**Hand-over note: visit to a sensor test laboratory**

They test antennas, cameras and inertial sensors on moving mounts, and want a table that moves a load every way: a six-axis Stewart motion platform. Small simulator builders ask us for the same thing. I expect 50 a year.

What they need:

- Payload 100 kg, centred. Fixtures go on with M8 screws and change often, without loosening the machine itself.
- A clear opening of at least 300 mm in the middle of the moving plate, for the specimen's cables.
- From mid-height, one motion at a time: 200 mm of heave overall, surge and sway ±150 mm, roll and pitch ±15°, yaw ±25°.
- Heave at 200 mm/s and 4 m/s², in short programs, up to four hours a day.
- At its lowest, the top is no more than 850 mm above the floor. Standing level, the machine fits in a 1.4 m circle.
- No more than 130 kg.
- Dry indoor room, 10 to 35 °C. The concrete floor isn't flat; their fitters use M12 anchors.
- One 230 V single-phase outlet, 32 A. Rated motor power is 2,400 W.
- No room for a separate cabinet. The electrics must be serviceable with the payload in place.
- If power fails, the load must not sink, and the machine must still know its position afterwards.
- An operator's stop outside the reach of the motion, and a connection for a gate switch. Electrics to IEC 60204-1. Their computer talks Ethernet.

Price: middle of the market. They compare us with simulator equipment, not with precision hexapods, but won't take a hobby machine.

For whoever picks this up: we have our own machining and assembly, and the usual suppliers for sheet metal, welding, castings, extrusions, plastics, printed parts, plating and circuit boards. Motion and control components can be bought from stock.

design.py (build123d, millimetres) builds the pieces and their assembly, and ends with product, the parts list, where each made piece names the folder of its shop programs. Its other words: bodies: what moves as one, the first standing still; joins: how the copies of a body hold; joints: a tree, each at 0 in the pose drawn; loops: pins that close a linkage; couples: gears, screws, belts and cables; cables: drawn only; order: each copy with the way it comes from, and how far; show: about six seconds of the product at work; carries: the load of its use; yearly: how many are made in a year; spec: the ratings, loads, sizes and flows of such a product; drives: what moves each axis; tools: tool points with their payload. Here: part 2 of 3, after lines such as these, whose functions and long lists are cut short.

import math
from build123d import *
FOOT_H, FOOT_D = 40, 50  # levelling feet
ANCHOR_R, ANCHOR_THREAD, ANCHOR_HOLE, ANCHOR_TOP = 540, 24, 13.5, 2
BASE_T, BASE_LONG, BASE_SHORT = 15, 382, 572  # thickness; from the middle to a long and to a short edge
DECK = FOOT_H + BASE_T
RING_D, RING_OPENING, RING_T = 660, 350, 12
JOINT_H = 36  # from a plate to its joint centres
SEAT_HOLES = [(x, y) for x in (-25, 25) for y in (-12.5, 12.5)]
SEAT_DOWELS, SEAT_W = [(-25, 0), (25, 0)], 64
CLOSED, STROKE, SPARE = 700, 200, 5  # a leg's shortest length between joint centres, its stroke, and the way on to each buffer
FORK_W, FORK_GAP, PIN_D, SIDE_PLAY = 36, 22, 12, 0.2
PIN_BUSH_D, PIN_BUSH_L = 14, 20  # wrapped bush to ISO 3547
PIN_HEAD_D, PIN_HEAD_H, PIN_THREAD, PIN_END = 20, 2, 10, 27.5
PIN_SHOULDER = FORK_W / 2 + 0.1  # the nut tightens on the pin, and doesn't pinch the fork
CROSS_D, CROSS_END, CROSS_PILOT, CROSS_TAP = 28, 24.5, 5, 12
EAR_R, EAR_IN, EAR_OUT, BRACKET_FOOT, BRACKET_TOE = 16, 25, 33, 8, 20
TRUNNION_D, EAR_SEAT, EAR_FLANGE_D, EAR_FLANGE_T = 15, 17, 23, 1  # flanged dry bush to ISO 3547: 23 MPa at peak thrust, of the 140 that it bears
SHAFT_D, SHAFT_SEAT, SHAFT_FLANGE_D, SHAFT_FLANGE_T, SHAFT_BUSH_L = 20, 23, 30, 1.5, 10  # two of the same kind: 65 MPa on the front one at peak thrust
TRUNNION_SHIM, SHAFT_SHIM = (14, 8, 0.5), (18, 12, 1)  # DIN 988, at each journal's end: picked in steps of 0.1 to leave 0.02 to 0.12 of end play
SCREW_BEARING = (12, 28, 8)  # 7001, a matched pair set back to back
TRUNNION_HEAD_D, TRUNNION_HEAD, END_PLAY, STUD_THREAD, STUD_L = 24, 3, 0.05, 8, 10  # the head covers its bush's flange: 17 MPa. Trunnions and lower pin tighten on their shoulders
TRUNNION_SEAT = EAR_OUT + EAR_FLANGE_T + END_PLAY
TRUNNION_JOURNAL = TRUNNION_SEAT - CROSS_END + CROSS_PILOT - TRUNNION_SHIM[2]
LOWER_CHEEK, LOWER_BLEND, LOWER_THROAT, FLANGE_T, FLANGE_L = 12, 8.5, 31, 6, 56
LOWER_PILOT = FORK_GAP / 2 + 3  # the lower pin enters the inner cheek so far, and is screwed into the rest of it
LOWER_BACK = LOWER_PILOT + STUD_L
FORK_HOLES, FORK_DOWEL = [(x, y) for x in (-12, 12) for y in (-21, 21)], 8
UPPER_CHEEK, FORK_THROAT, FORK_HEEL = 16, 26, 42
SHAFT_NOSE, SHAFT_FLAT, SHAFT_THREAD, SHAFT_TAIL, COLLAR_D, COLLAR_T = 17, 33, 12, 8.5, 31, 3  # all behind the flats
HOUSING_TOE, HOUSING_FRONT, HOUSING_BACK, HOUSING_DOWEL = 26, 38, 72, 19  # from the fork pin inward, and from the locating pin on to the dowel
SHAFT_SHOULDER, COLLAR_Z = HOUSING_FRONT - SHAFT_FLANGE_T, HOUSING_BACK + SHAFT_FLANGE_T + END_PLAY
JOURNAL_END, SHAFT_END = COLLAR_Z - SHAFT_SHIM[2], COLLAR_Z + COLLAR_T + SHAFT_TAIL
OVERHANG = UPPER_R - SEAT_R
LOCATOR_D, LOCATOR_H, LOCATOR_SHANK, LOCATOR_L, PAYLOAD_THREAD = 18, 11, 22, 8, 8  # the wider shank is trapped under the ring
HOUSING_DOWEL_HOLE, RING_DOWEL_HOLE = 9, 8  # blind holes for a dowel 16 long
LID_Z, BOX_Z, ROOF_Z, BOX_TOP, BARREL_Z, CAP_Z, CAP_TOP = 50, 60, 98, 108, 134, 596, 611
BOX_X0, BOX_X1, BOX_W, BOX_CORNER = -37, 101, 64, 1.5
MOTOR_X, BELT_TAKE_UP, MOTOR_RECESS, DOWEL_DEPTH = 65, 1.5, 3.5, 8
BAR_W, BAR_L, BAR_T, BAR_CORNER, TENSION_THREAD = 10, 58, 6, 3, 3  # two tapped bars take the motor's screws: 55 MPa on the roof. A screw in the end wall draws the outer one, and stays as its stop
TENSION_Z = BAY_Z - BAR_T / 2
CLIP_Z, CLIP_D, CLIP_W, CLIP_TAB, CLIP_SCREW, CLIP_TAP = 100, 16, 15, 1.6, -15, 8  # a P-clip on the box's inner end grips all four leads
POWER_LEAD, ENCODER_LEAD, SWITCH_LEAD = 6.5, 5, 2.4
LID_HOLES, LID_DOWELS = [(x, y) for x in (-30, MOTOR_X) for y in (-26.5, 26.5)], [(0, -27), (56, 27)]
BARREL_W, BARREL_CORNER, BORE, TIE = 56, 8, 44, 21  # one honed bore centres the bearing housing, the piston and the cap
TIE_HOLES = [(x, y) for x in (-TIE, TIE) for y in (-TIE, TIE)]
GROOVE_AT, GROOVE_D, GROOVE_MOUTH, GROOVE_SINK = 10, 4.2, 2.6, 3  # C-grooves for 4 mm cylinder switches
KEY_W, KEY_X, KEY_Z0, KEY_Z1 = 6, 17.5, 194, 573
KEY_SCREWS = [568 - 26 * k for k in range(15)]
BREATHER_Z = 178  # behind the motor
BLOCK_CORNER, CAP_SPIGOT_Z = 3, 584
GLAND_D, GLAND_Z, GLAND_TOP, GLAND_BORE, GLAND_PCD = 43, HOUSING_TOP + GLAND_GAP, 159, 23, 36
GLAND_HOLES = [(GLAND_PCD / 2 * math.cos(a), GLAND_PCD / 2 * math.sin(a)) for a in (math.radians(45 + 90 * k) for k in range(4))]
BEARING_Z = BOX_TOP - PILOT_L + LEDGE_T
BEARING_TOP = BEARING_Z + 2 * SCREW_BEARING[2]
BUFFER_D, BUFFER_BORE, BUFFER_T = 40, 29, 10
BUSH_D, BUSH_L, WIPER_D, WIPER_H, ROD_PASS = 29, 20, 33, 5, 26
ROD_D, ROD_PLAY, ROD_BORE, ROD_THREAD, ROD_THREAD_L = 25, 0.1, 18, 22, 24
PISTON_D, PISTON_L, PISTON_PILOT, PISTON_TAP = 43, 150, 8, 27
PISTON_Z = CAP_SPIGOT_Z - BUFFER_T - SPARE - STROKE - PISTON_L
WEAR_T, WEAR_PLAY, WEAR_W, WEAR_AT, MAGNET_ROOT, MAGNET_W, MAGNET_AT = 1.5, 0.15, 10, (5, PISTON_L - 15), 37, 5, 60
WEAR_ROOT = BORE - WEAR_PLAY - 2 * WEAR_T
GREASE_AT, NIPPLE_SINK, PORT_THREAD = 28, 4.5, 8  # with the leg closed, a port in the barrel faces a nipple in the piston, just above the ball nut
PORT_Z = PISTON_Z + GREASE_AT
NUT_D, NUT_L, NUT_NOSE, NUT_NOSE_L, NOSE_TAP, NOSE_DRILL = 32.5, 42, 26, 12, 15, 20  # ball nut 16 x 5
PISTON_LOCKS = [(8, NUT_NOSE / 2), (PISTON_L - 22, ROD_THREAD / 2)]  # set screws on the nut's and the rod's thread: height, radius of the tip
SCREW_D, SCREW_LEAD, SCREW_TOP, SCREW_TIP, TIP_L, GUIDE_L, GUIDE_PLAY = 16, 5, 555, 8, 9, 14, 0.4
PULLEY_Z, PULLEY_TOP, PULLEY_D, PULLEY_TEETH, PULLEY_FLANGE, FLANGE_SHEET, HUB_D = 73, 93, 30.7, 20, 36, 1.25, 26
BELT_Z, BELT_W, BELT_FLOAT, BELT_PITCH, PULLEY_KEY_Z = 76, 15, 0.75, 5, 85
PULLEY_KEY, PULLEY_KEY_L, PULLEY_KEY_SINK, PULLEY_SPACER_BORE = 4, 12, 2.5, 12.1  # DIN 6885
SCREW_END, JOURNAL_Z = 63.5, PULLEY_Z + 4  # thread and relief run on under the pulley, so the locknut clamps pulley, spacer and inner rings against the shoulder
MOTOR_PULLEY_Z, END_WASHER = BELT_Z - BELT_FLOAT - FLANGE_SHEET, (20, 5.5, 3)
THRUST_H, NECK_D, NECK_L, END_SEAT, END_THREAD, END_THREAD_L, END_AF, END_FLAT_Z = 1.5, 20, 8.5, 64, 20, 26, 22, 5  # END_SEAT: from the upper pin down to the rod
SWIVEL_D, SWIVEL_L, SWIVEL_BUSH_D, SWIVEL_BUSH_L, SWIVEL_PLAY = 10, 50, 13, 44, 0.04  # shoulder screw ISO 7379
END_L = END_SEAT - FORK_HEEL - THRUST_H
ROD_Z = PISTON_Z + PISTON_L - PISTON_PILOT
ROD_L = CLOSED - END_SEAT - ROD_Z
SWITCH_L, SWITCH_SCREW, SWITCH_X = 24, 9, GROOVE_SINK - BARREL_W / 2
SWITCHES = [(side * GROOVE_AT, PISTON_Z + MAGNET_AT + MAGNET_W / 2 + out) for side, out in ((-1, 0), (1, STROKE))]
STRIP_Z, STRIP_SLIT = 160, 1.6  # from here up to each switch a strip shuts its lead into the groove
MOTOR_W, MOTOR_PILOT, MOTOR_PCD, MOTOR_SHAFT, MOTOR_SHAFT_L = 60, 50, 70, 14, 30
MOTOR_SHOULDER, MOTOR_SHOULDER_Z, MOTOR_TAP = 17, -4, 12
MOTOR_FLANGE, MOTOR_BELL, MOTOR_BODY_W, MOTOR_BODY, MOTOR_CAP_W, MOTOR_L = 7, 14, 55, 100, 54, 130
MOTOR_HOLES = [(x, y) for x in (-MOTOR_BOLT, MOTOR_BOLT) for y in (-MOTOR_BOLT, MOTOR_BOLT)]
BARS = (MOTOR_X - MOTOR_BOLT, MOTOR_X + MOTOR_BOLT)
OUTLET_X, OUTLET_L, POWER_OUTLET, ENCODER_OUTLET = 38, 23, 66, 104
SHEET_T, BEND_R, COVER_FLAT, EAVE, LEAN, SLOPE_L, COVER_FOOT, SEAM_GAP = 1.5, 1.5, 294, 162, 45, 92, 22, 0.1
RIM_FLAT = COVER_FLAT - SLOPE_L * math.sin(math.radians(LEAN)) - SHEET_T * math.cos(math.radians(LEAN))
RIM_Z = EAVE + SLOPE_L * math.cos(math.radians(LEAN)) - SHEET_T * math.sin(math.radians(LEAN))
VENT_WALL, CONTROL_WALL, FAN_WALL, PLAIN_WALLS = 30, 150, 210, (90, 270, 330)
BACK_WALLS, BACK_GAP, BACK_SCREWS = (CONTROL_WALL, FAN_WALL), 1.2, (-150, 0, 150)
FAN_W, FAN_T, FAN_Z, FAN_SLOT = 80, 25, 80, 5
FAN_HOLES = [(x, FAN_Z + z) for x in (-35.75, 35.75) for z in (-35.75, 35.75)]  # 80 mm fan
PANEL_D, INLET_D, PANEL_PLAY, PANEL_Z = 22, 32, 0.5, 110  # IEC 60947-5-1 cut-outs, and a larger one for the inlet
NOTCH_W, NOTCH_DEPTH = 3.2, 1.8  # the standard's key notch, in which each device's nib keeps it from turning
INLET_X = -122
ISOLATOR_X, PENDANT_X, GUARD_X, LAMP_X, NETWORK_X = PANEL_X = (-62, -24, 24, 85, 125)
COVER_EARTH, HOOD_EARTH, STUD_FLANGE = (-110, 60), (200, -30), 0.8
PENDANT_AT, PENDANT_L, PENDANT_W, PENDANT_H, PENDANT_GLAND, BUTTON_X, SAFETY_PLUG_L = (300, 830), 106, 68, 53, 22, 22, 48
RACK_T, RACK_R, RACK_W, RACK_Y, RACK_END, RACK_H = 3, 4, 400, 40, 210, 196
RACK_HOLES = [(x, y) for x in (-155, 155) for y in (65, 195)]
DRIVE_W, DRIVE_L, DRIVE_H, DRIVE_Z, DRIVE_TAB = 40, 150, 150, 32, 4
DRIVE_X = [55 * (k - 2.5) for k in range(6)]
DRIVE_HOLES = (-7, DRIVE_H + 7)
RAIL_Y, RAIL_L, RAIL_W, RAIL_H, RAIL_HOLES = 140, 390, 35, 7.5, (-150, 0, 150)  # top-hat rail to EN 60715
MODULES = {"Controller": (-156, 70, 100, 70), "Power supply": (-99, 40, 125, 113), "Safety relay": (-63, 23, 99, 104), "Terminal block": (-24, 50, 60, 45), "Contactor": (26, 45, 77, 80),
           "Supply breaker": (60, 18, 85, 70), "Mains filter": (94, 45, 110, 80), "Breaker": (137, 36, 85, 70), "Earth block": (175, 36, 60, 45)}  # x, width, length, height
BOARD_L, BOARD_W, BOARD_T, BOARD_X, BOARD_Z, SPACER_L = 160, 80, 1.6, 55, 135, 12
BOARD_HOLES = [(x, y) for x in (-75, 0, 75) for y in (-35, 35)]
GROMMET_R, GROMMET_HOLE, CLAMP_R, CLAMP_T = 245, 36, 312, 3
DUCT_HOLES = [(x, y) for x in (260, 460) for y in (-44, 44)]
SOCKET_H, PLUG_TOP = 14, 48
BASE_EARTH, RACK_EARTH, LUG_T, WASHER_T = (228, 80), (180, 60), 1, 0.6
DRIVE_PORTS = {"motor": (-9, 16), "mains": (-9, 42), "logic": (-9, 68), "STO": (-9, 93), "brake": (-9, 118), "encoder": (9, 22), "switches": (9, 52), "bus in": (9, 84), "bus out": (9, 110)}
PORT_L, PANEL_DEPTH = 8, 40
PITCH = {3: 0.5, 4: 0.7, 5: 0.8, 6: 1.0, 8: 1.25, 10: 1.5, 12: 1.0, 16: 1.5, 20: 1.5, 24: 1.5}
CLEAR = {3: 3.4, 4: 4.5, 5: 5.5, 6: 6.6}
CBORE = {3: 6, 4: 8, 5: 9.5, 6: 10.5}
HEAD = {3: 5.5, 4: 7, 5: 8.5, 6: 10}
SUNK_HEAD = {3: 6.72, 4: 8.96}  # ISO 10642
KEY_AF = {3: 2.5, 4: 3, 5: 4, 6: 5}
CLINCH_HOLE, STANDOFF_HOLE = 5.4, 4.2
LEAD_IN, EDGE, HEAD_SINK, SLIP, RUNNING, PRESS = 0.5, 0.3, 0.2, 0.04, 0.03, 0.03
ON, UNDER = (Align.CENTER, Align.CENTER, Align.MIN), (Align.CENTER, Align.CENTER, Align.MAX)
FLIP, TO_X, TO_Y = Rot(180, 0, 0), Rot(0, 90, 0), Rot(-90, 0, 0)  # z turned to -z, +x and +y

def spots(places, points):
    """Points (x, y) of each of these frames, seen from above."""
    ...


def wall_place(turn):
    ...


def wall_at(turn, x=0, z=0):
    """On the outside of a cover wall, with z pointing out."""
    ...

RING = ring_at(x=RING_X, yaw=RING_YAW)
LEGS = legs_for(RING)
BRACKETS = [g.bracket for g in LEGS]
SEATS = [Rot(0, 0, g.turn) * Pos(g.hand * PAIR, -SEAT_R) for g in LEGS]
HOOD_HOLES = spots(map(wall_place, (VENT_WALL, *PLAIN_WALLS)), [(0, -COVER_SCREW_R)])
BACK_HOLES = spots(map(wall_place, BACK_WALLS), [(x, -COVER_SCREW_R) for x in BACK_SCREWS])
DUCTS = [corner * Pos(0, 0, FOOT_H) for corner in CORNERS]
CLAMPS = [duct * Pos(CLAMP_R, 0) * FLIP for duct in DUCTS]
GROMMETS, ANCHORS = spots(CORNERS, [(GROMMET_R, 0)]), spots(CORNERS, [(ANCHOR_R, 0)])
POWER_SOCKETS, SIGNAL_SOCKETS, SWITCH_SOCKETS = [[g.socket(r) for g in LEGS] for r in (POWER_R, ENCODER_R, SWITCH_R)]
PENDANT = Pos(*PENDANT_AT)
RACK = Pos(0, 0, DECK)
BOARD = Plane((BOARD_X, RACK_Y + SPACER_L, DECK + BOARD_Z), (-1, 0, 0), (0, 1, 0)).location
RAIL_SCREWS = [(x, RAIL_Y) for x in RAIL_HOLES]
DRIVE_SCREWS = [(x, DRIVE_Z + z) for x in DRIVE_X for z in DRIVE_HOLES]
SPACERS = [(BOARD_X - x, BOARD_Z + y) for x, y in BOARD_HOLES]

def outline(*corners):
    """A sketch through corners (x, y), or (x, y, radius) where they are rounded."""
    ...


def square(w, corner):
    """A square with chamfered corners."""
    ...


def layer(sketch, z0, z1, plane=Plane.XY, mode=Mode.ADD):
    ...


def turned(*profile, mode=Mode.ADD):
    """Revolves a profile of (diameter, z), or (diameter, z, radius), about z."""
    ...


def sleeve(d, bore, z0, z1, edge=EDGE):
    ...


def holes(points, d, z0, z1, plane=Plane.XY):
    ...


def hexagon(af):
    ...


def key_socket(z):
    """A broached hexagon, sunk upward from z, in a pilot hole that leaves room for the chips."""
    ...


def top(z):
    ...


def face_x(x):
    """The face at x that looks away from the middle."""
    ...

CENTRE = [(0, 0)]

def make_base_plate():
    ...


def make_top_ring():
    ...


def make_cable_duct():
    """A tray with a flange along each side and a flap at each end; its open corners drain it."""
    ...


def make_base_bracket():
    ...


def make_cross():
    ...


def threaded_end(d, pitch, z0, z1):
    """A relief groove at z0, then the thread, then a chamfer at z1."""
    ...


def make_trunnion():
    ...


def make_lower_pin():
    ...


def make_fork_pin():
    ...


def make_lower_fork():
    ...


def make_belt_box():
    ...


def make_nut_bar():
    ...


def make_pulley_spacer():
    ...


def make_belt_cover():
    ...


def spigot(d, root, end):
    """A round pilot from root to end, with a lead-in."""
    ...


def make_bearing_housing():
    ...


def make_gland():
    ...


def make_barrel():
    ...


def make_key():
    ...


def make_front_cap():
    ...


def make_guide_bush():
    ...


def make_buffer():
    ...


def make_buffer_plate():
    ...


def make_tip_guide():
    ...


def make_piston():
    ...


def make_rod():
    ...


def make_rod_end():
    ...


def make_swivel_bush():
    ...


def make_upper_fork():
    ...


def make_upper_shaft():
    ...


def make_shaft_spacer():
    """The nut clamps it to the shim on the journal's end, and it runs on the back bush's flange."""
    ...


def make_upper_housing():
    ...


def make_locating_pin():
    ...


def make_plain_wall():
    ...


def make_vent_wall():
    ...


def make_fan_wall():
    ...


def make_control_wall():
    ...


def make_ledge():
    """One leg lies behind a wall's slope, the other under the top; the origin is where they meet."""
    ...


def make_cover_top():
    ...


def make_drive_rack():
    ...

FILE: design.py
def make_interface_board():
    with BuildPart() as p:
        Box(BOARD_L, BOARD_W, BOARD_T, align=ON)
        holes(BOARD_HOLES, 3.2, 0, BOARD_T)
    return p.part


# ---------------------------------------------------------------- bought parts

def cap_screw(d, length):
    with BuildPart() as p:
        turned((0, -length), (0.77 * d, -length), (d, 0.12 * d - length), (d, 0), (HEAD[d], 0), (HEAD[d], 0.9 * d), (0.9 * HEAD[d], d), (0, d))
        layer(hexagon(KEY_AF[d]), 0.45 * d, d, mode=Mode.SUBTRACT)
    return p.part


def button_screw(d, length):
    with BuildPart() as p:
        turned((0, -length), (0.77 * d, -length), (d, 0.12 * d - length), (d, 0), (1.9 * d, 0), (1.9 * d, 0.08 * d), (1.6 * d, 0.32 * d), (0.9 * d, 0.55 * d), (0, 0.55 * d))
        layer(hexagon(KEY_AF[d] * 0.75), 0.2 * d, d, mode=Mode.SUBTRACT)
    return p.part


def sunk_screw(d, length):
    with BuildPart() as p:
        turned((0, -length), (0.8 * d, -length), (d, 0.1 * d - length), (d, (d - SUNK_HEAD[d]) / 2), (SUNK_HEAD[d], 0), (0, 0))
        layer(hexagon(KEY_AF[d] - 0.5), -0.45 * d, 0, mode=Mode.SUBTRACT)
    return p.part


def set_screw(d, length):
    with BuildPart() as p:
        turned((0, -length), (0.77 * d, -length), (d, 0.12 * d - length), (d, 0), (0, 0))
        layer(hexagon(d / 2), -0.39 * length, 0, mode=Mode.SUBTRACT)
    return p.part


def make_swivel_screw():
    with BuildPart() as p:
        turned((0, -7), (15, -7), (16, -6.5), (16, 0), (SWIVEL_D - SLIP, 0), (SWIVEL_D - SLIP, SWIVEL_L), (8, SWIVEL_L), (8, SWIVEL_L + 12), (6.4, SWIVEL_L + 13), (0, SWIVEL_L + 13))
        layer(hexagon(5), -7, -3, mode=Mode.SUBTRACT)
    return p.part


def hex_nut(d, af, height):
    with BuildPart() as p:
        layer(hexagon(af), 0, height)
        holes(CENTRE, d, 0, height)
    return p.part


def nylon_nut(d, af, height):
    with BuildPart() as p:
        layer(hexagon(af), 0, 0.8 * d)
        sleeve(af - 0.4, d, 0.8 * d, height)
        holes(CENTRE, d, 0, height)
    return p.part


def locknut(thread, d, face, height):
    """Round, with four slots for a hook spanner."""
    with BuildPart() as p:
        turned((thread, 0), (face, 0), (face, 0.5), (d - 1, 0.5), (d, 1), (d, height - 1), (d - 2, height), (thread, height))
        with PolarLocations(d / 2, 4, start_angle=45):
            Box(3, 3, height, align=ON, mode=Mode.SUBTRACT)
    return p.part


def dowel(d, length):
    with BuildPart() as p:
        turned((0, 0), (0.8 * d, 0), (d, 0.1 * d), (d, length - 0.1 * d), (0.8 * d, length), (0, length))
    return p.part


def tube(d, bore, length):
    with BuildPart() as p:
        Cylinder(d / 2, length, align=ON)
        holes(CENTRE, bore, 0, length)
    return p.part


def race(size):
    """The diameter at which a bearing's rings part."""
    return size[0] + 0.42 * (size[1] - size[0])


def inner_ring(size):
    return tube(race(size), size[0], size[2])


def outer_ring(size):
    with BuildPart() as p:
        sleeve(size[1], race(size) + 0.2, 0, size[2])
    return p.part


def flanged_bush(bore, seat, length, flange_d, flange_t):
    """z = 0 is the face of its seat, with the flange above; that is bent out at a radius of one wall."""
    with BuildPart() as p:
        turned((bore, -length), (seat - 0.6, -length), (seat, 0.6 - length), (seat, 0, flange_t), (flange_d, 0), (flange_d, flange_t), (bore, flange_t, 2 * flange_t))
    return p.part


def make_grease_nipple():
    with BuildPart() as p:
        layer(hexagon(7), 0, 3)
        turned((0, -5.5), (5, -5.5), (6, -5), (6, 0), (0, 0))
        turned((0, 1), (1.5, 1), (5, 3), (0, 3), mode=Mode.SUBTRACT)
    return p.part


def make_port_plug():
    with BuildPart() as p:
        turned((0, -5), (PORT_THREAD - 1, -5), (PORT_THREAD, -4.5), (PORT_THREAD, 0), (12, 0), (12, 1.5), (11, 2), (0, 2))
        layer(hexagon(4), -1, 2, mode=Mode.SUBTRACT)
    return p.part


def make_ball_screw():
    journal = SCREW_BEARING[0]
    with BuildPart() as p:
        turned((0, SCREW_END), *[(d, -z) for d, z in threaded_end(journal, PITCH[journal], -JOURNAL_Z, -SCREW_END)[::-1]], (journal - 1, JOURNAL_Z), (journal, JOURNAL_Z + 0.5), (journal, BEARING_TOP),
               (SCREW_D, BEARING_TOP), (SCREW_D, SCREW_TOP), (SCREW_TIP, SCREW_TOP), (SCREW_TIP, SCREW_TOP + TIP_L - 0.5), (SCREW_TIP - 1, SCREW_TOP + TIP_L), (0, SCREW_TOP + TIP_L))
        layer(key_outline(PULLEY_KEY, PULLEY_KEY_L, PULLEY_KEY_Z), journal / 2 - PULLEY_KEY_SINK, journal, Plane.YZ, Mode.SUBTRACT)
        key_socket(SCREW_END)  # holds the screw while the locknut, the tip screw and the motor's end screw are tightened
        holes(CENTRE, 4, SCREW_TOP + TIP_L - 10, SCREW_TOP + TIP_L)
    return p.part


def make_ball_nut():
    with BuildPart() as p:
        turned((SCREW_D + 0.1, -NUT_L), (NUT_D - 2, -NUT_L), (NUT_D, 1 - NUT_L), (NUT_D, 0), (NUT_NOSE, 0), (NUT_NOSE, NUT_NOSE_L - 1), (NUT_NOSE - 2, NUT_NOSE_L), (SCREW_D + 0.1, NUT_NOSE_L))
        holes([(0, -8)], 3.2, NUT_D / 2 - 3, NUT_D, Plane.XZ)  # for a hook spanner
    return p.part


def key_outline(w, length, z):
    with BuildSketch() as s:
        with Locations((0, z)):
            SlotOverall(length, w, rotation=90)
    return s.sketch


def make_pulley_key():
    with BuildPart() as p:
        layer(key_outline(PULLEY_KEY, PULLEY_KEY_L, 0), -PULLEY_KEY_SINK, PULLEY_KEY - PULLEY_KEY_SINK, Plane.YZ)
    return p.part


def pulley(bore, key_w, key_depth, profile):
    """profile: its outside as (diameter, z), from below; what lies at PULLEY_D is toothed."""
    (_, bottom_z), (_, top_z) = profile[0], profile[-1]
    low, high = (z for d, z in profile if d == PULLEY_D)
    with BuildPart() as p:
        turned((bore, bottom_z), *profile, (bore, top_z))
        with Locations((0, 0, low)), PolarLocations(PULLEY_D / 2 - 0.55, PULLEY_TEETH):
            Cylinder(1.65, high - low, align=ON, mode=Mode.SUBTRACT)
        with Locations((0, 0, bottom_z)):
            Box(bore / 2 + key_depth, key_w, top_z - bottom_z, align=(Align.MIN, Align.CENTER, Align.MIN), mode=Mode.SUBTRACT)
    return p.part


def make_screw_pulley():
    flange = BELT_Z + BELT_W + BELT_FLOAT
    return pulley(SCREW_BEARING[0], PULLEY_KEY, 1.8, [(PULLEY_D, PULLEY_Z), (PULLEY_D, flange), (PULLEY_FLANGE, flange), (PULLEY_FLANGE, PULLEY_TOP)])


def make_motor_pulley():
    flange = BELT_Z - BELT_FLOAT
    return pulley(MOTOR_SHAFT, 5, 2.3, [(PULLEY_FLANGE, MOTOR_PULLEY_Z), (PULLEY_FLANGE, flange), (PULLEY_D, flange), (PULLEY_D, PULLEY_TOP), (HUB_D, PULLEY_TOP), (HUB_D, BOX_TOP + MOTOR_SHOULDER_Z)])


def make_belt():
    with BuildPart() as p:
        with BuildSketch(top(BELT_Z)):
            with Locations((MOTOR_X / 2, 0)):
                SlotCenterToCenter(MOTOR_X, PULLEY_D + 3.4)
                SlotCenterToCenter(MOTOR_X, PULLEY_D, mode=Mode.SUBTRACT)
                with GridLocations(BELT_PITCH, PULLEY_D - 1, 9, 2):
                    Circle(1.5)
        extrude(amount=BELT_W)
    return p.part


def band(d, root, width):
    """An open ring, with its gap at the key."""
    with BuildPart() as p:
        add(tube(d, root, width))
        Box(d, KEY_W + 2, width, align=(Align.MIN, Align.CENTER, Align.MIN), mode=Mode.SUBTRACT)
    return p.part


def make_wiper():
    rod, case = ROD_D - ROD_PLAY, WIPER_D + 0.08
    with BuildPart() as p:
        turned((rod + 1.5, 0), (case, 0), (case, WIPER_H - 0.5), (WIPER_D - 3, WIPER_H - 0.5), (rod + 2, WIPER_H + 2), (rod - 0.5, WIPER_H + 2), (rod, WIPER_H))
    return p.part


def make_limit_switch():
    with BuildPart() as p:
        Cylinder(GROOVE_D / 2 - 0.02, SWITCH_L)
        Box(GROOVE_SINK - 0.2, GROOVE_MOUTH - 0.1, SWITCH_L, align=(Align.MAX, Align.CENTER, Align.CENTER))
        holes([(0, SWITCH_SCREW)], 2, -GROOVE_SINK, GROOVE_SINK, Plane.YZ)
    return p.part


def groove_cover(switch_z):
    """Fills a groove's mouth, and its two legs spring out behind the lips; the lead lies under them. The origin is on the groove's axis."""
    with BuildPart() as p:
        with BuildSketch():
            Circle(GROOVE_D / 2)
            Rectangle(GROOVE_SINK, GROOVE_MOUTH, align=(Align.MAX, Align.CENTER))
            with Locations((GROOVE_D / 2 - SWITCH_LEAD, 0)):
                Rectangle(GROOVE_D, GROOVE_D + 1, align=(Align.MIN, Align.CENTER), mode=Mode.SUBTRACT)
                SlotOverall(GROOVE_D, STRIP_SLIT, mode=Mode.SUBTRACT)
        extrude(amount=switch_z - SWITCH_L / 2 - 1 - STRIP_Z)
    return p.part


def make_lead_clip():
    """x = 0 is the face that it is screwed to."""
    with BuildPart() as p:
        with BuildSketch(top(-CLIP_W / 2)):
            with Locations((-CLIP_D / 2, 0)):
                Circle(CLIP_D / 2)
                Circle((POWER_LEAD + ENCODER_LEAD + 0.1) / 2, mode=Mode.SUBTRACT)
        extrude(amount=CLIP_W)
        with Locations((0, CLIP_SCREW - 6, 0)):
            Box(CLIP_TAB, 6 - CLIP_SCREW, CLIP_W - 3, align=(Align.MAX, Align.MIN, Align.CENTER))
        holes([(CLIP_SCREW, 0)], CLEAR[4], -CLIP_TAB, 0, Plane.YZ)
    return p.part


def motor_section():
    with BuildSketch() as s:
        add(square(MOTOR_BODY_W, 9))
        with Locations(*MOTOR_HOLES):
            Circle(6.5, mode=Mode.SUBTRACT)
    return s.sketch


def make_motor_flange():
    with BuildPart() as p:
        with BuildSketch():
            RectangleRounded(MOTOR_W, MOTOR_W, 4)
        extrude(amount=MOTOR_FLANGE)
        layer(motor_section(), MOTOR_FLANGE, MOTOR_BELL)
        spigot(MOTOR_PILOT, 0, -3)
        holes(MOTOR_HOLES, CLEAR[5], 0, MOTOR_FLANGE)
        holes(CENTRE, MOTOR_SHOULDER + 0.1, -3, MOTOR_BELL)
    return p.part


def make_motor():
    with BuildPart() as p:
        layer(motor_section(), MOTOR_BELL, MOTOR_BODY - 14)
        layer(square(MOTOR_BODY_W - 1.5, 13), MOTOR_BODY - 14, MOTOR_BODY - 13.2)
        layer(motor_section(), MOTOR_BODY - 13.2, MOTOR_BODY)
        layer(square(MOTOR_CAP_W, 11), MOTOR_BODY, MOTOR_L)
        chamfer(p.faces().sort_by(Axis.Z)[-1].edges(), 1.5)
        holes(MOTOR_HOLES, 17, MOTOR_BODY, MOTOR_L)  # flutes over the cap's screws
        with Locations(top(MOTOR_L)):
            Cylinder(10.5, 0.4, align=UNDER, mode=Mode.SUBTRACT)
        with Locations(top(MOTOR_BODY)), Locations(*[(a * x, b * y) for x, y in ((17.9, 23.7), (23.7, 17.9)) for a in (-1, 1) for b in (-1, 1) if (a * b > 0) == (x < y)]):
            Cylinder(1.8, 2, align=ON)
        for z, width in ((POWER_OUTLET, 22), (ENCODER_OUTLET, 18)):
            layer(outline((20, z), (OUTLET_X, z, 1), (OUTLET_X, z + OUTLET_L, 5), (20, z + OUTLET_L)), -width / 2, width / 2, Plane.XZ)
            with Locations(face_x(OUTLET_X - 1)), Locations((0, z + 10)), GridLocations(width - 4.5, 12, 2, 2):
                Cylinder(1.5, 2.2, align=ON)  # the outlet's screws
        holes(CENTRE, MOTOR_SHOULDER + 0.1, MOTOR_BELL, MOTOR_BODY - 19.9)
    return p.part


def make_motor_shaft():
    with BuildPart() as p:
        turned((0, -MOTOR_SHAFT_L), (MOTOR_SHAFT - 1, -MOTOR_SHAFT_L), (MOTOR_SHAFT, 0.5 - MOTOR_SHAFT_L), (MOTOR_SHAFT, MOTOR_SHOULDER_Z),
               (MOTOR_SHOULDER, MOTOR_SHOULDER_Z), (MOTOR_SHOULDER, MOTOR_BODY - 20), (0, MOTOR_BODY - 20))
        layer(key_outline(5, 22, -17), 4, MOTOR_SHAFT / 2 + 2, Plane.YZ)
        holes(CENTRE, 5, -MOTOR_SHAFT_L, MOTOR_TAP - MOTOR_SHAFT_L)
    return p.part


def make_foot():
    with BuildPart() as p:
        turned((0, 0), (FOOT_D, 0), (FOOT_D, 5), (22, 14), (10, 14), (10, FOOT_H + 11), (8, FOOT_H + 12), (0, FOOT_H + 12))
        layer(hexagon(17), 14, 21)
        layer(hexagon(17), FOOT_H - 8, FOOT_H)
    return p.part


def make_anchor_sleeve():
    d, high = ANCHOR_THREAD, DECK + ANCHOR_TOP
    with BuildPart() as p:
        turned((0, 0), (FOOT_D, 0), (FOOT_D, 6), (d + 6, 10), (d, 10), (d, high - 1), (d - 2, high), (0, high))
        layer(hexagon(30), 10, 18)
        layer(hexagon(36), FOOT_H - 10, FOOT_H)
        holes(CENTRE, ANCHOR_HOLE, 0, high)
    return p.part


def make_cable_clamp():
    """A saddle with a lug for its screw, and the tie that gathers eight cables."""
    with BuildPart() as p:
        with Locations((-6, 0, 0)):
            Box(26, 14, CLAMP_T, align=ON)
        with Locations((-14, 0, 0)):
            Box(10, 22, 8.5, align=ON)
        layer(outline((-17, 4, 2), (17, 4, 2), (17, 27.5, 4), (-17, 27.5, 4)) - outline((-15.7, 5.3), (15.7, 5.3), (15.7, 26.2, 2.7), (-15.7, 26.2, 2.7)), -16.4, -11.6, Plane.YZ)
        holes(CENTRE, CLEAR[5], 0, CLAMP_T)
    return p.part


def make_grommet():
    with BuildPart() as p:
        d = GROMMET_HOLE
        turned((d - 6, -BASE_T - 2), (d + 3, -BASE_T - 2), (d + 3, -BASE_T), (d, -BASE_T), (d, 0), (d + 6, 0), (d + 6, 2), (d - 6, 2))
    return p.part


def receptacle(mount, face):
    """Screws into the plate by its mount thread; the plug's ring screws onto its face, over a keyed insert."""
    with BuildPart() as p:
        turned((0, -9), (mount, -9), (mount, 0), (face, 0), (face, SOCKET_H), (face - 3, SOCKET_H), (face - 3, 6), (0, 6))
        layer(hexagon(mount + 3), 0, 4)
        with Locations((face / 2 - 1.5, 0, 6)):
            Box(1.6, 1.4, SOCKET_H - 6, align=ON)
    return p.part


def plug(face):
    with BuildPart() as p:
        turned((face, 5), (face + 3, 5), (face + 3, 19), (face + 1, 19), (face + 1, 21), (face + 2, 21), (face + 2, 36), (9, 41), (8, PLUG_TOP), (0, PLUG_TOP), (0, SOCKET_H), (face, SOCKET_H))
    return p.part


def make_servo_drive():
    """z = 0 is the underside of its case, y = 0 the back of its heat sink."""
    front = -DRIVE_TAB - DRIVE_L
    with BuildPart() as p:
        with Locations((0, 0, DRIVE_H / 2)):
            Box(DRIVE_W, DRIVE_TAB, DRIVE_H + 26, align=(Align.CENTER, Align.MAX, Align.CENTER))
            Box(DRIVE_W, -front, DRIVE_H, align=(Align.CENTER, Align.MAX, Align.CENTER))
        with Locations(*[(-DRIVE_W / 2, -14 - 9 * k, 0) for k in range(8)]):
            Box(20, 6, DRIVE_H, align=ON, mode=Mode.SUBTRACT)
        with Locations(*[(x, front, z) for x, z in DRIVE_PORTS.values()]):
            Box(13, 2 * PORT_L, 22)
        with Locations((0, front, DRIVE_H - 14)):
            Box(30, 2, 12, mode=Mode.SUBTRACT)
        holes([(0, z) for z in DRIVE_HOLES], CLEAR[4], 0, DRIVE_TAB, Plane.XZ)
    return p.part


def make_rail():
    w, h = RAIL_W / 2, RAIL_H
    half = [(13.5, 0), (13.5, h - 1), (w, h - 1), (w, h), (12.5, h), (12.5, 1)]
    with BuildPart() as p:
        layer(outline(*half, *[(-y, z) for y, z in half[::-1]]), -RAIL_L / 2, RAIL_L / 2, Plane.YZ)
        holes([(x, 0) for x in RAIL_HOLES], CLEAR[5], 0, 1)
    return p.part


def module(name):
    """Switchgear that clips onto the rail, with a row of terminals on each shoulder."""
    _, width, length, height = MODULES[name]
    w = RAIL_W / 2
    half = [(w, 0), (w, -1), (w - 0.6, -1), (w + 0.2, -3.5), (length / 2, -3.5), (length / 2, height), (length / 2 - 20, height), (length / 2 - 20, height + 10)]
    with BuildPart() as p:
        layer(outline(*half, *[(-y, z) for y, z in half[::-1]]), -width / 2, width / 2, Plane.YZ)
        with Locations(top(height)), GridLocations(9, length - 8, width // 9, 2):
            Box(5, 4, 3, align=UNDER, mode=Mode.SUBTRACT)
    return p.part


def panel_device(*front, d=PANEL_D, keyed=True):
    """A device for a panel's cut-out, with this profile in front of the panel, and a nib for the notch."""
    with BuildPart() as p:
        turned((0, -PANEL_DEPTH), (d - 2, -PANEL_DEPTH), (d - 2, -14), (d, -14), (d, 0), *front)
        if keyed:
            with Locations((0, d / 2, 0)):
                Box(NOTCH_W - 0.2, 2 * NOTCH_DEPTH, SHEET_T - 0.1, align=UNDER)
    return p.part


def make_safety_plug():
    with BuildPart() as p:
        turned((16, 5), (20, 5), (20, 19), (17, 19), (17, 38), (10, 43), (9, SAFETY_PLUG_L), (0, SAFETY_PLUG_L), (0, SOCKET_H), (16, SOCKET_H))
    return p.part


def make_pendant():
    with BuildPart() as p:
        with BuildSketch():
            RectangleRounded(PENDANT_L, PENDANT_W, 8)
        extrude(amount=PENDANT_H)
        fillet(p.faces().sort_by(Axis.Z)[-1].edges(), 3)
        with Locations(face_x(-PENDANT_L / 2)), Locations((0, -PENDANT_H / 2)):
            Cylinder(9, PENDANT_GLAND, align=ON)
        holes([(-BUTTON_X, 0), (BUTTON_X, 0)], PANEL_D, PENDANT_H - PANEL_DEPTH, PENDANT_H)
    return p.part


def make_isolator():
    with BuildPart() as p:
        add(panel_device((30, 0), (30, 8), (26, 10), (0, 10)))
        with Locations(top(10)):
            Box(8, 26, 14, align=ON)
    return p.part


def make_fan():
    with BuildPart() as p:
        with BuildSketch():
            RectangleRounded(FAN_W, FAN_W, 4)
            Circle(FAN_W / 2 - 2, mode=Mode.SUBTRACT)
            Circle(15)
        extrude(amount=-FAN_T)
        with Locations(top(-FAN_T)):
            Box(FAN_W, 4, 3, align=ON)
            Box(4, FAN_W, 3, align=ON)
        with Locations(top(-11)), PolarLocations(24.5, 7):
            Box(23, 18, 1.2, rotation=(40, 0, 0))
        holes([(x, z - FAN_Z) for x, z in FAN_HOLES], CLEAR[4], -FAN_T, 0)
    return p.part


def make_clinch_nut():
    with BuildPart() as p:
        turned((4, -0.9), (CLINCH_HOLE, -0.9), (CLINCH_HOLE, 0), (7.9, 0), (7.9, 2), (4, 2))
    return p.part


def make_earth_lug():
    with BuildPart() as p:
        Cylinder(5, LUG_T, align=ON)
        Box(18, 4, LUG_T, align=(Align.MIN, Align.CENTER, Align.MIN))
        with Locations((14, 0, 0)):
            Box(8, 4, 4, align=ON)
        holes(CENTRE, 5.3, 0, LUG_T)
    return p.part


def make_earth_stud():
    with BuildPart() as p:
        turned((0, 0), (6.5, 0), (6.5, STUD_FLANGE), (5, STUD_FLANGE), (5, 9.5), (4, 10), (0, 10))
    return p.part


def make_lock_washer():
    with BuildPart() as p:
        add(tube(10, 5.3, WASHER_T))
        with PolarLocations(5, 8):
            Box(2.4, 1, WASHER_T, align=ON, mode=Mode.SUBTRACT)
    return p.part


# ---------------------------------------------------------------- assembly

def at(points, z=0):
    return [Pos(x, y, z) for x, y in points]


def on_legs(frame, part, *places):
    """A copy at each of these places in that frame of every leg."""
    return [getattr(g, frame) * place * part for g in LEGS for place in places or [Location()]]


def up(z):
    return Pos(0, 0, z)


def on_rail(name):
    return RACK * Pos(MODULES[name][0], RAIL_Y, RACK_T + RAIL_H)


def on_panel(x):
    return wall_at(CONTROL_WALL, x, PANEL_Z)

BOTH_ENDS = (Location(), FLIP)
SCREW_RINGS = [up(BEARING_Z), up(BEARING_Z + SCREW_BEARING[2])]
ROD_TOP = CLOSED - END_SEAT
COVER_LUG = wall_at(CONTROL_WALL, *COVER_EARTH) * up(-SHEET_T - WASHER_T) * FLIP
BASE_LUG, RACK_LUG = [RACK * Pos(*p, z + WASHER_T) * Rot(0, 0, 90) for p, z in ((BASE_EARTH, 0), (RACK_EARTH, RACK_T))]
HOOD_STUD = RACK * Pos(*HOOD_EARTH, RIM_Z) * Rot(0, 0, 90) * FLIP
HOOD_LUG = HOOD_STUD * up(STUD_FLANGE + WASHER_T)
LUGS = (BASE_LUG, COVER_LUG, RACK_LUG, HOOD_LUG)

if __name__ == "__main__":
    m6x16, m5x12, m5_nut, m12_locknut, buffer, duct = cap_screw(6, 16), button_screw(5, 12), hex_nut(5, 8, 4.7), locknut(12, 21, 16.5, 7.6), make_buffer(), make_cable_duct()
    lock_washer, ledge, clamp, m4x35, m4_nut = make_lock_washer(), make_ledge(), make_cable_clamp(), button_screw(4, 35), nylon_nut(4, 7, 5)
    pin_bush, lug, plain_wall = tube(PIN_BUSH_D, PIN_D, PIN_BUSH_L), make_earth_lug(), make_plain_wall()
    foot, grommet, drive, clinch_nut, spacer = make_foot(), make_grommet(), make_servo_drive(), make_clinch_nut(), tube(STANDOFF_HOLE, 3, SPACER_L)
    m4x10, m3x6, m5x10, panel_nut, limit_switch = button_screw(4, 10), button_screw(3, 6), button_screw(5, 10), hex_nut(22, 27, 6), make_limit_switch()
    power_socket, signal_socket, power_plug, signal_plug = receptacle(20, 17), receptacle(16, 12), plug(17), plug(12)
    switch_socket, switch_plug, safety_plug, safety_socket = receptacle(12, 8), plug(8), make_safety_plug(), panel_device((27, 0), (27, 4), (16, 4), (16, SOCKET_H), (12, SOCKET_H), (12, 6), (0, 6))
    bush_place, upper_fork, anchor_sleeve = TO_X * up(-PIN_BUSH_L / 2), make_upper_fork(), make_anchor_sleeve()
    assembly = Compound(children=[
        RACK * make_base_plate(),  # Base plate-1
        *[place * foot for place in at(spots(BRACKETS, CENTRE))],  # Foot
        *[place * anchor_sleeve for place in at(ANCHORS)],  # Anchor sleeve
        *on_legs("bracket", make_base_bracket()),  # Base bracket
        *on_legs("bracket", dowel(6, 16), *at(SEAT_DOWELS, -JOINT_H - 9)),  # Bracket dowel
        *on_legs("bracket", cap_screw(6, 20), *at(SEAT_HOLES, BRACKET_FOOT - JOINT_H)),  # Bracket screw
        *on_legs("cross", flanged_bush(TRUNNION_D, EAR_SEAT, EAR_OUT - EAR_IN, EAR_FLANGE_D, EAR_FLANGE_T), *[end * up(EAR_OUT) for end in BOTH_ENDS]),  # Ear bush
        *on_legs("cross", make_cross()),  # Cross
        *on_legs("cross", tube(*TRUNNION_SHIM), *[end * up(CROSS_END - CROSS_PILOT) for end in BOTH_ENDS]),  # Trunnion shim
        *on_legs("cross", make_trunnion(), *[end * up(TRUNNION_SEAT) * FLIP for end in BOTH_ENDS]),  # Trunnion
        *[place * bush_place * pin_bush for g in LEGS for place in (g.cross, g.shaft)],  # Pin bush
        *on_legs("barrel", make_lower_pin(), TO_X * up(PIN_SHOULDER) * FLIP),  # Lower pin
        *on_legs("fork", make_fork_pin(), TO_X),  # Fork pin
        *on_legs("fork", locknut(PIN_THREAD, 25, 22, 9), TO_X * up(PIN_SHOULDER)),  # Pin nut
        *on_legs("barrel", make_lower_fork()),  # Lower fork
        *on_legs("barrel", dowel(FORK_DOWEL, 20), up(BOX_Z - 21)),  # Fork dowel
        *on_legs("barrel", cap_screw(6, 14), *[place * FLIP for place in at(FORK_HOLES, LID_Z - FLANGE_T)]),  # Fork screw
        *on_legs("barrel", make_belt_cover()),  # Belt cover
        *on_legs("barrel", dowel(4, 12), *at(LID_DOWELS, BOX_Z - 6)),  # Cover dowel
        *on_legs("barrel", cap_screw(4, 16), *[place * FLIP for place in at(LID_HOLES, LID_Z + 4 + HEAD_SINK)]),  # Belt cover screw
        *on_legs("barrel", make_belt_box()),  # Belt box
        *on_legs("barrel", cap_screw(5, 50), *[place * FLIP for place in at(TIE_HOLES, ROOF_Z)]),  # Barrel screw
        *on_legs("barrel", make_bearing_housing()),  # Bearing housing
        *on_legs("barrel", outer_ring(SCREW_BEARING), *SCREW_RINGS),  # Screw bearing outer
        *on_legs("barrel", inner_ring(SCREW_BEARING), *SCREW_RINGS),  # Screw bearing inner
        *on_legs("barrel", make_gland()),  # Gland
        *on_legs("barrel", cap_screw(3, 10), *at(GLAND_HOLES, GLAND_TOP - 3 - HEAD_SINK)),  # Gland screw
        *on_legs("barrel", buffer, up(GLAND_TOP), up(CAP_SPIGOT_Z - BUFFER_T)),  # Buffer
        *on_legs("barrel", make_buffer_plate(), up(GLAND_TOP + BUFFER_T)),  # Buffer plate
        *on_legs("barrel", make_ball_screw()),  # Ball screw
        *on_legs("barrel", m12_locknut, up(PULLEY_Z) * FLIP),  # Screw locknut
        *on_legs("barrel", make_tip_guide(), up(SCREW_TOP)),  # Tip guide
        *on_legs("barrel", sunk_screw(4, 12), up(SCREW_TOP + GUIDE_L)),  # Tip screw
        *on_legs("barrel", make_pulley_spacer(), up(PULLEY_TOP)),  # Pulley spacer
        *on_legs("barrel", make_pulley_key(), Pos(SCREW_BEARING[0] / 2, 0, PULLEY_KEY_Z)),  # Pulley key
        *on_legs("barrel", make_screw_pulley()),  # Screw pulley
        *on_legs("barrel", make_belt()),  # Belt
        *on_legs("barrel", make_motor_pulley(), Pos(MOTOR_X, 0)),  # Motor pulley
        *on_legs("barrel", tube(*END_WASHER), Pos(MOTOR_X, 0, MOTOR_PULLEY_Z) * FLIP),  # End washer
        *on_legs("barrel", cap_screw(5, 16), Pos(MOTOR_X, 0, MOTOR_PULLEY_Z - END_WASHER[2]) * FLIP),  # End screw
        *on_legs("motor", make_motor()),  # Motor
        *on_legs("motor", make_motor_flange()),  # Motor flange
        *on_legs("motor", make_motor_shaft()),  # Motor shaft
        *on_legs("motor", cap_screw(5, 25), *at(MOTOR_HOLES, MOTOR_FLANGE)),  # Motor screw
        *on_legs("barrel", make_nut_bar(), *[Pos(x, 0, TENSION_Z) for x in BARS]),  # Nut bar
        *on_legs("barrel", sunk_screw(TENSION_THREAD, 16), Pos(BOX_X1, 0, TENSION_Z) * TO_X),  # Tension screw
        *on_legs("barrel", make_lead_clip(), Pos(BOX_X0, 0, CLIP_Z)),  # Lead clip
        *on_legs("barrel", button_screw(4, 8), Pos(BOX_X0 - CLIP_TAB, CLIP_SCREW, CLIP_Z) * TO_X * FLIP),  # Clip screw
        *on_legs("barrel", make_barrel()),  # Barrel
        *on_legs("barrel", make_key()),  # Key
        *on_legs("barrel", cap_screw(3, 6), *[Pos(BARREL_W / 2 - 3 - HEAD_SINK, 0, z) * TO_X for z in KEY_SCREWS]),  # Key screw
        *on_legs("barrel", dowel(CBORE[3] - 0.1, 3), Pos(BARREL_W / 2 - 3 - HEAD_SINK, 0, BREATHER_Z) * TO_X),  # Breather
        *on_legs("barrel", make_port_plug(), Pos(-BARREL_W / 2, 0, PORT_Z) * TO_X * FLIP),  # Port plug
        *on_legs("barrel", limit_switch, *[Pos(SWITCH_X, y, z) for y, z in SWITCHES]),  # Limit switch
        *on_legs("barrel", set_screw(2, 4), *[Pos(SWITCH_X + math.sqrt((GROOVE_D / 2) ** 2 - 0.77**2) - 4, y, z + SWITCH_SCREW) * TO_X * FLIP for y, z in SWITCHES]),  # Switch screw
        *on_legs("barrel", groove_cover(SWITCHES[0][1]), Pos(SWITCH_X, SWITCHES[0][0], STRIP_Z)),  # Short groove cover
        *on_legs("barrel", groove_cover(SWITCHES[1][1]), Pos(SWITCH_X, SWITCHES[1][0], STRIP_Z)),  # Long groove cover
        *on_legs("barrel", make_front_cap()),  # Front cap
        *on_legs("barrel", make_guide_bush(), up(CAP_SPIGOT_Z)),  # Guide bush
        *on_legs("barrel", make_wiper(), up(CAP_TOP - WIPER_H)),  # Wiper
        *on_legs("barrel", cap_screw(5, 20), *at(TIE_HOLES, CAP_TOP - 5 - HEAD_SINK)),  # Cap screw
        *on_legs("rod", make_ball_nut(), up(PISTON_Z)),  # Ball nut
        *on_legs("rod", make_piston(), up(PISTON_Z)),  # Piston
        *on_legs("rod", set_screw(4, 6), *[Pos(-r - 6, 0, PISTON_Z + z) * TO_X * FLIP for z, r in PISTON_LOCKS]),  # Piston screw
        *on_legs("rod", make_grease_nipple(), Pos(NIPPLE_SINK - PISTON_D / 2, 0, PORT_Z) * TO_X * FLIP),  # Grease nipple
        *on_legs("rod", band(WEAR_ROOT + 2 * WEAR_T, WEAR_ROOT, WEAR_W - 0.1), *[up(PISTON_Z + z + 0.05) for z in WEAR_AT]),  # Wear ring
        *on_legs("rod", band(PISTON_D - 0.5, MAGNET_ROOT, MAGNET_W), up(PISTON_Z + MAGNET_AT)),  # Magnet band
        *on_legs("rod", make_rod(), up(ROD_Z)),  # Rod
        *on_legs("rod", make_rod_end(), up(ROD_TOP)),  # Rod end
        *on_legs("rod", make_swivel_bush(), up(ROD_TOP - END_THREAD_L)),  # Swivel bush
        *on_legs("rod", tube(NECK_D, SWIVEL_D + 0.1, THRUST_H), up(ROD_TOP + END_L)),  # Thrust washer
        *on_legs("fork", make_swivel_screw(), up(-FORK_HEEL - SWIVEL_L)),  # Swivel screw
        *[g.fork * Rot(0, 0, 90 - 90 * g.hand) * upper_fork for g in LEGS],  # Upper fork
        *on_legs("shaft", make_upper_shaft()),  # Upper shaft
        *on_legs("shaft", flanged_bush(SHAFT_D, SHAFT_SEAT, SHAFT_BUSH_L, SHAFT_FLANGE_D, SHAFT_FLANGE_T), up(HOUSING_FRONT) * FLIP, up(HOUSING_BACK)),  # Shaft bush
        *on_legs("shaft", tube(*SHAFT_SHIM), up(JOURNAL_END)),  # Shaft shim
        *on_legs("shaft", make_shaft_spacer(), up(COLLAR_Z)),  # Shaft spacer
        *on_legs("shaft", m12_locknut, up(COLLAR_Z + COLLAR_T)),  # Shaft nut
        *on_legs("housing", make_upper_housing()),  # Upper housing
        *on_legs("housing", make_locating_pin(), Pos(0, OVERHANG, JOINT_H)),  # Locating pin
        *on_legs("housing", set_screw(PAYLOAD_THREAD, 20), Pos(0, OVERHANG, JOINT_H - LOCATOR_L - HEAD_SINK + 20)),  # Blanking screw
        *on_legs("housing", dowel(6, 16), Pos(0, OVERHANG + HOUSING_DOWEL, JOINT_H - HOUSING_DOWEL_HOLE)),  # Housing dowel
        RING * make_top_ring(),  # Top ring-1
        *[RING * place * m6x16 for place in at(spots(SEATS, SEAT_HOLES), RING_T - 6 - HEAD_SINK)],  # Ring screw
        *[wall_place(turn) * plain_wall for turn in PLAIN_WALLS],  # Plain wall
        wall_place(VENT_WALL) * make_vent_wall(),  # Vent wall-1
        wall_place(FAN_WALL) * make_fan_wall(),  # Fan wall-1
        wall_place(CONTROL_WALL) * make_control_wall(),  # Control wall-1
        *[wall_place(turn) * Pos(0, -RIM_FLAT, RIM_Z) * ledge for turn in BACK_WALLS],  # Ledge
        RACK * up(RIM_Z) * Rot(0, 0, 30) * make_cover_top(),  # Cover top-1
        *[RACK * place * m5x12 for place in at(BACK_HOLES + HOOD_HOLES, SHEET_T)],  # Cover screw
        wall_at(FAN_WALL, 0, FAN_Z) * up(-SHEET_T) * make_fan(),  # Fan-1
        *[wall_at(FAN_WALL, x, z) * m4x35 for x, z in FAN_HOLES],  # Fan screw
        *[wall_at(FAN_WALL, x, z) * up(-SHEET_T - FAN_T) * FLIP * m4_nut for x, z in FAN_HOLES],  # Fan nut
        on_panel(INLET_X) * panel_device((42, 0), (42, 4), (34, 4), (34, 16), (28, 16), (28, 2), (0, 2), d=INLET_D),  # Mains inlet-1
        on_panel(INLET_X) * up(-SHEET_T) * FLIP * hex_nut(INLET_D, 39, 7),  # Inlet nut-1
        on_panel(ISOLATOR_X) * make_isolator(),  # Mains switch-1
        *[on_panel(x) * safety_socket for x in (PENDANT_X, GUARD_X)],  # Safety socket
        *[on_panel(x) * safety_plug for x in (PENDANT_X, GUARD_X)],  # Safety plug
        PENDANT * make_pendant(),  # Pendant-1
        PENDANT * Pos(BUTTON_X, 0, PENDANT_H) * panel_device((30, 0), (30, 10), (20, 10), (20, 18), (40, 18), (40, 25), (30, 31), (0, 32), keyed=False),  # Stop button-1
        PENDANT * Pos(-BUTTON_X, 0, PENDANT_H) * panel_device((29, 0), (29, 9), (24, 9), (23, 8), (0, 8), keyed=False),  # Reset button-1
        on_panel(LAMP_X) * panel_device((29, 0), (29, 5), (24, 11), (0, 12)),  # Power lamp-1
        on_panel(NETWORK_X) * panel_device((29, 0), (29, 6), (17, 6), (17, -10), (0, -10)),  # Network socket-1
        *[on_panel(x) * up(-SHEET_T) * FLIP * panel_nut for x in PANEL_X],  # Panel nut
        *[place * up(-WASHER_T) * lock_washer for place in LUGS],  # Earth washer
        *[place * lug for place in LUGS],  # Earth lug
        *[place * m5x12 for place in (BASE_LUG * up(LUG_T), wall_at(CONTROL_WALL, *COVER_EARTH), RACK_LUG * up(LUG_T))],  # Earth screw
        HOOD_STUD * make_earth_stud(),  # Earth stud-1
        *[place * up(LUG_T) * m5_nut for place in (COVER_LUG, HOOD_LUG)],  # Earth nut
        RACK * make_drive_rack(),  # Drive rack-1
        *[RACK * Pos(x, RACK_Y + RACK_T, z) * TO_Y * clinch_nut for x, z in DRIVE_SCREWS],  # Clinch nut
        *[RACK * Pos(x, RACK_Y, z) * TO_Y * spacer for x, z in SPACERS],  # Spacer
        *[RACK * place * m5x12 for place in at(RACK_HOLES, RACK_T) + at(RAIL_SCREWS, RACK_T + 1)],  # Rack screw
        *[RACK * Pos(x, RACK_Y, DRIVE_Z) * drive for x in DRIVE_X],  # Servo drive
        *[RACK * Pos(x, RACK_Y - DRIVE_TAB, z) * TO_Y * FLIP * m4x10 for x, z in DRIVE_SCREWS],  # Drive screw
        BOARD * make_interface_board(),  # Interface board-1
        *[BOARD * place * m3x6 for place in at(BOARD_HOLES, BOARD_T)],  # Board screw
        RACK * Pos(0, RAIL_Y, RACK_T) * make_rail(),  # Rail-1
        on_rail("Controller") * module("Controller"),  # Controller-1
        on_rail("Power supply") * module("Power supply"),  # Power supply-1
        on_rail("Safety relay") * module("Safety relay"),  # Safety relay-1
        on_rail("Terminal block") * module("Terminal block"),  # Terminal block-1
        on_rail("Contactor") * module("Contactor"),  # Contactor-1
        on_rail("Mains filter") * module("Mains filter"),  # Mains filter-1
        on_rail("Breaker") * module("Breaker"),  # Breaker-1
        on_rail("Supply breaker") * module("Supply breaker"),  # Supply breaker-1
        on_rail("Earth block") * module("Earth block"),  # Earth block-1
        *[RACK * place * grommet for place in at(GROMMETS)],  # Grommet
        *[place * clamp for place in CLAMPS],  # Cable clamp
        *[place * up(CLAMP_T) * m5x12 for place in CLAMPS],  # Clamp screw
        *[place * duct for place in DUCTS],  # Cable duct
        *[place * Pos(x, y, -SHEET_T) * FLIP * m5x10 for place in DUCTS for x, y in DUCT_HOLES],  # Duct screw
        *[place * power_socket for place in POWER_SOCKETS],  # Power socket
        *[place * signal_socket for place in SIGNAL_SOCKETS],  # Signal socket
        *[place * switch_socket for place in SWITCH_SOCKETS],  # Switch socket
        *[place * power_plug for place in POWER_SOCKETS],  # Power plug
        *[place * signal_plug for place in SIGNAL_SOCKETS],  # Signal plug
        *[place * switch_plug for place in SWITCH_SOCKETS],  # Switch plug
    ])


# ---------------------------------------------------------------- the product

def xyz(v):
    return [round(c, 4) for c in v]


def made(name, material, finish, *threads):
    return {name: {"folder": name.lower().replace(" ", "_"), "material": material, "finish": finish, **({"threads": list(threads)} if threads else {})}}


def bought(names, what, finish="steel", **more):
    return {name: {"bought": what, "finish": finish, **more} for name in names.split(", ")}


def thread(male, d, pitch, z0, z1, x=0, y=0):
    return {"male": male, "d": d, "pitch": pitch, "from": [x, y, z0], "to": [x, y, z1]}


def screwed(male, d, pitch, z0, z1):
    return {"threads": [thread(male, d, pitch, z0, z1)]}


ALU, MILD, STEEL, TOUGH, STAINLESS = "aluminium 6061-T6", "mild steel S235", "steel C45", "alloy steel 42CrMo4", "stainless steel 304"
SATIN, BLACK, PLATED, DARK = "anodised aluminium", "#222426 anodised", "zinc steel", "blackened steel"
SERVO = "AC servo motor 230 V 400 W, 60 mm frame, 1.27 N m, 3000 rpm, with 24 V brake and battery-less multi-turn absolute encoder"
BALL_SCREW = "rolled ball screw 16 x 5 with round nut, ends machined"
PENDANT_UNIT = "pendant station 24 V 3 A: latching two-channel emergency stop switch, reset button and 5 m lead"
PANEL_THREAD = screwed(True, PANEL_D, 1, 0, -14)
cross_tap = CROSS_END - CROSS_PILOT

PIECES = {
    **made("Base plate", ALU, SATIN), **made("Top ring", ALU, SATIN),
    **made("Base bracket", STEEL, PLATED), **made("Upper fork", STEEL, PLATED),
    **made("Upper housing", STEEL, PLATED), **made("Upper shaft", TOUGH, PLATED), **made("Shaft spacer", STEEL, "steel"), **made("Locating pin", "stainless steel 303", "stainless steel"),
    **made("Cross", STEEL, PLATED, *[thread(False, STUD_THREAD, PITCH[STUD_THREAD], side * cross_tap, side * (cross_tap - CROSS_TAP)) for side in (-1, 1)]),
    **made("Trunnion", TOUGH, "steel", thread(True, STUD_THREAD, PITCH[STUD_THREAD], TRUNNION_JOURNAL + 2, TRUNNION_JOURNAL + STUD_L)), **made("Fork pin", TOUGH, "steel"),
    **made("Lower pin", TOUGH, "steel", thread(True, STUD_THREAD, PITCH[STUD_THREAD], PIN_SHOULDER + LOWER_PILOT + 2, PIN_SHOULDER + LOWER_BACK)),
    **made("Lower fork", STEEL, PLATED, {**thread(False, STUD_THREAD, PITCH[STUD_THREAD], 0, 0), "from": [-LOWER_PILOT, 0, 0], "to": [-LOWER_BACK, 0, 0]}),
    **made("Belt box", ALU, BLACK), **made("Belt cover", ALU, BLACK), **made("Bearing housing", ALU, BLACK), **made("Front cap", ALU, BLACK),
    **made("Gland", ALU, "aluminium"), **made("Barrel", "aluminium 6063-T6", SATIN), **made("Key", STEEL, "steel"),
    **made("Nut bar", MILD, PLATED), **made("Buffer plate", MILD, PLATED), **made("Pulley spacer", STEEL, "steel"),
    **made("Guide bush", "phosphor bronze", "bronze"), **made("Swivel bush", "phosphor bronze", "bronze"),
    **made("Buffer", "rubber NBR", "black rubber"), **made("Tip guide", "acetal (POM)", "white plastic"),
    **made("Piston", ALU, "aluminium", thread(False, ROD_THREAD, 1, PISTON_L - PISTON_PILOT, PISTON_L - PISTON_PILOT - PISTON_TAP)),
    **made("Rod", STEEL, "chrome", thread(True, ROD_THREAD, 1, -2, -ROD_THREAD_L), thread(False, END_THREAD, 1, ROD_L, ROD_L - END_THREAD_L - 2)),
    **made("Rod end", STEEL, PLATED, thread(True, END_THREAD, 1, -2, -END_THREAD_L)),
    **made("Plain wall", STAINLESS, "stainless steel"), **made("Vent wall", STAINLESS, "stainless steel"), **made("Fan wall", STAINLESS, "stainless steel"),
    **made("Control wall", STAINLESS, "stainless steel"), **made("Cover top", STAINLESS, "stainless steel"), **made("Ledge", STAINLESS, "stainless steel"),
    **made("Cable duct", STAINLESS, "stainless steel"), **made("Drive rack", "aluminium 5052-H32", "aluminium"), **made("Interface board", "FR4", "green plastic"),
    **bought("Motor", SERVO, "#1c1d1f paint", grams=1450), **bought("Motor flange", SERVO, "aluminium", grams=120),
    **bought("Motor shaft", SERVO, grams=130, **screwed(False, 5, PITCH[5], -MOTOR_SHAFT_L, MOTOR_TAP - MOTOR_SHAFT_L)),
    **bought("Ball screw", BALL_SCREW, threads=[thread(True, SCREW_BEARING[0], 1, SCREW_END, JOURNAL_Z - 2), thread(False, 4, PITCH[4], SCREW_TOP + TIP_L, SCREW_TOP + TIP_L - 10)]),
    **bought("Ball nut", BALL_SCREW, **screwed(True, NUT_NOSE, 1.5, 0, NUT_NOSE_L)),
    **bought("Screw bearing inner, Screw bearing outer", "sealed angular contact ball bearing 7001-B-2RS, 12 x 28 x 8"),
    **bought("Ear bush", "flanged wrapped PTFE-lined bush 15 x 17 x 9", DARK),
    **bought("Shaft bush", "flanged wrapped PTFE-lined bush 20 x 23 x 11.5", DARK),
    **bought("Thrust washer", "steel-backed PTFE-lined thrust washer 10 x 20 x 1.5", DARK),  # 26 MPa at peak thrust
    **bought("Grease nipple", "funnel grease nipple DIN 3405 M6", "zinc steel", **screwed(True, 6, PITCH[6], 0, -5.5)),
    **bought("Port plug", "screw plug M8 x 5 with collar and hexagon socket", "zinc steel", **screwed(True, PORT_THREAD, PITCH[PORT_THREAD], 0, -5)),
    **bought("Pin bush", "wrapped PTFE-lined bush 12 x 14 x 20", "bronze", material="phosphor bronze"),
    **bought("Screw pulley", "steel timing pulley HTD 20-5M-15, one flange, bore 12 with keyway", material=STEEL),
    **bought("Motor pulley", "timing pulley HTD 20-5M-15, one flange, bore 14 with keyway", "aluminium", material=ALU),
    **bought("Belt", "timing belt HTD 230-5M-15", "black rubber", material="rubber"),
    **bought("Pulley key", "parallel key DIN 6885 A 4 x 4 x 12"), **bought("End washer", "shaft end washer 20 x 5.5 x 3"),
    **bought("Trunnion shim", "shim ring DIN 988 8 x 14 x 0.5"), **bought("Shaft shim", "shim ring DIN 988 12 x 18 x 1"),
    **bought("Lead clip", "rubber-lined P-clip DIN 3016, size 11", "black rubber", grams=6),
    **bought("Short groove cover, Long groove cover", "rubber cover strip for a 4 mm C-groove, cut to length", "grey rubber", material="rubber"),
    **bought("Pin nut", "self-locking slotted round locknut M10 x 1", DARK, **screwed(False, PIN_THREAD, 1, 0, 9)),
    **bought("Screw locknut, Shaft nut", "self-locking slotted round locknut GUK M12 x 1", DARK, **screwed(False, SCREW_BEARING[0], 1, 0, 7.6)),
    **bought("Swivel screw", "shoulder screw ISO 7379 10 x 50, M8", DARK, **screwed(True, 8, PITCH[8], SWIVEL_L, SWIVEL_L + 13)),
    **bought("Wiper", "steel-cased polyurethane rod wiper 25 x 33 x 5/7", "#2c3f78 plastic", material="TPU"),
    **bought("Breather", "sintered bronze filter disc 6 x 3", "bronze", material="sintered bronze"),
    **bought("Wear ring", "bronze-filled PTFE guide tape 10 x 1.5", "brown plastic", material="PTFE", flexible=True),
    **bought("Magnet band", "flexible magnet band 5 x 2.75", "black rubber", material="rubber"),
    **bought("Limit switch", "magnetic cylinder switch for a 4 mm C-groove, 24 V", "black plastic", grams=1,
             threads=[{"male": False, "d": 2, "pitch": 0.4, "from": [0.2 - GROOVE_SINK, 0, SWITCH_SCREW], "to": [GROOVE_D / 2 - 0.4, 0, SWITCH_SCREW]}]),
    **bought("Foot", "steel levelling foot 50 x M10 with locknut", DARK, grams=170, **screwed(True, 10, PITCH[10], FOOT_H, FOOT_H + 12)),
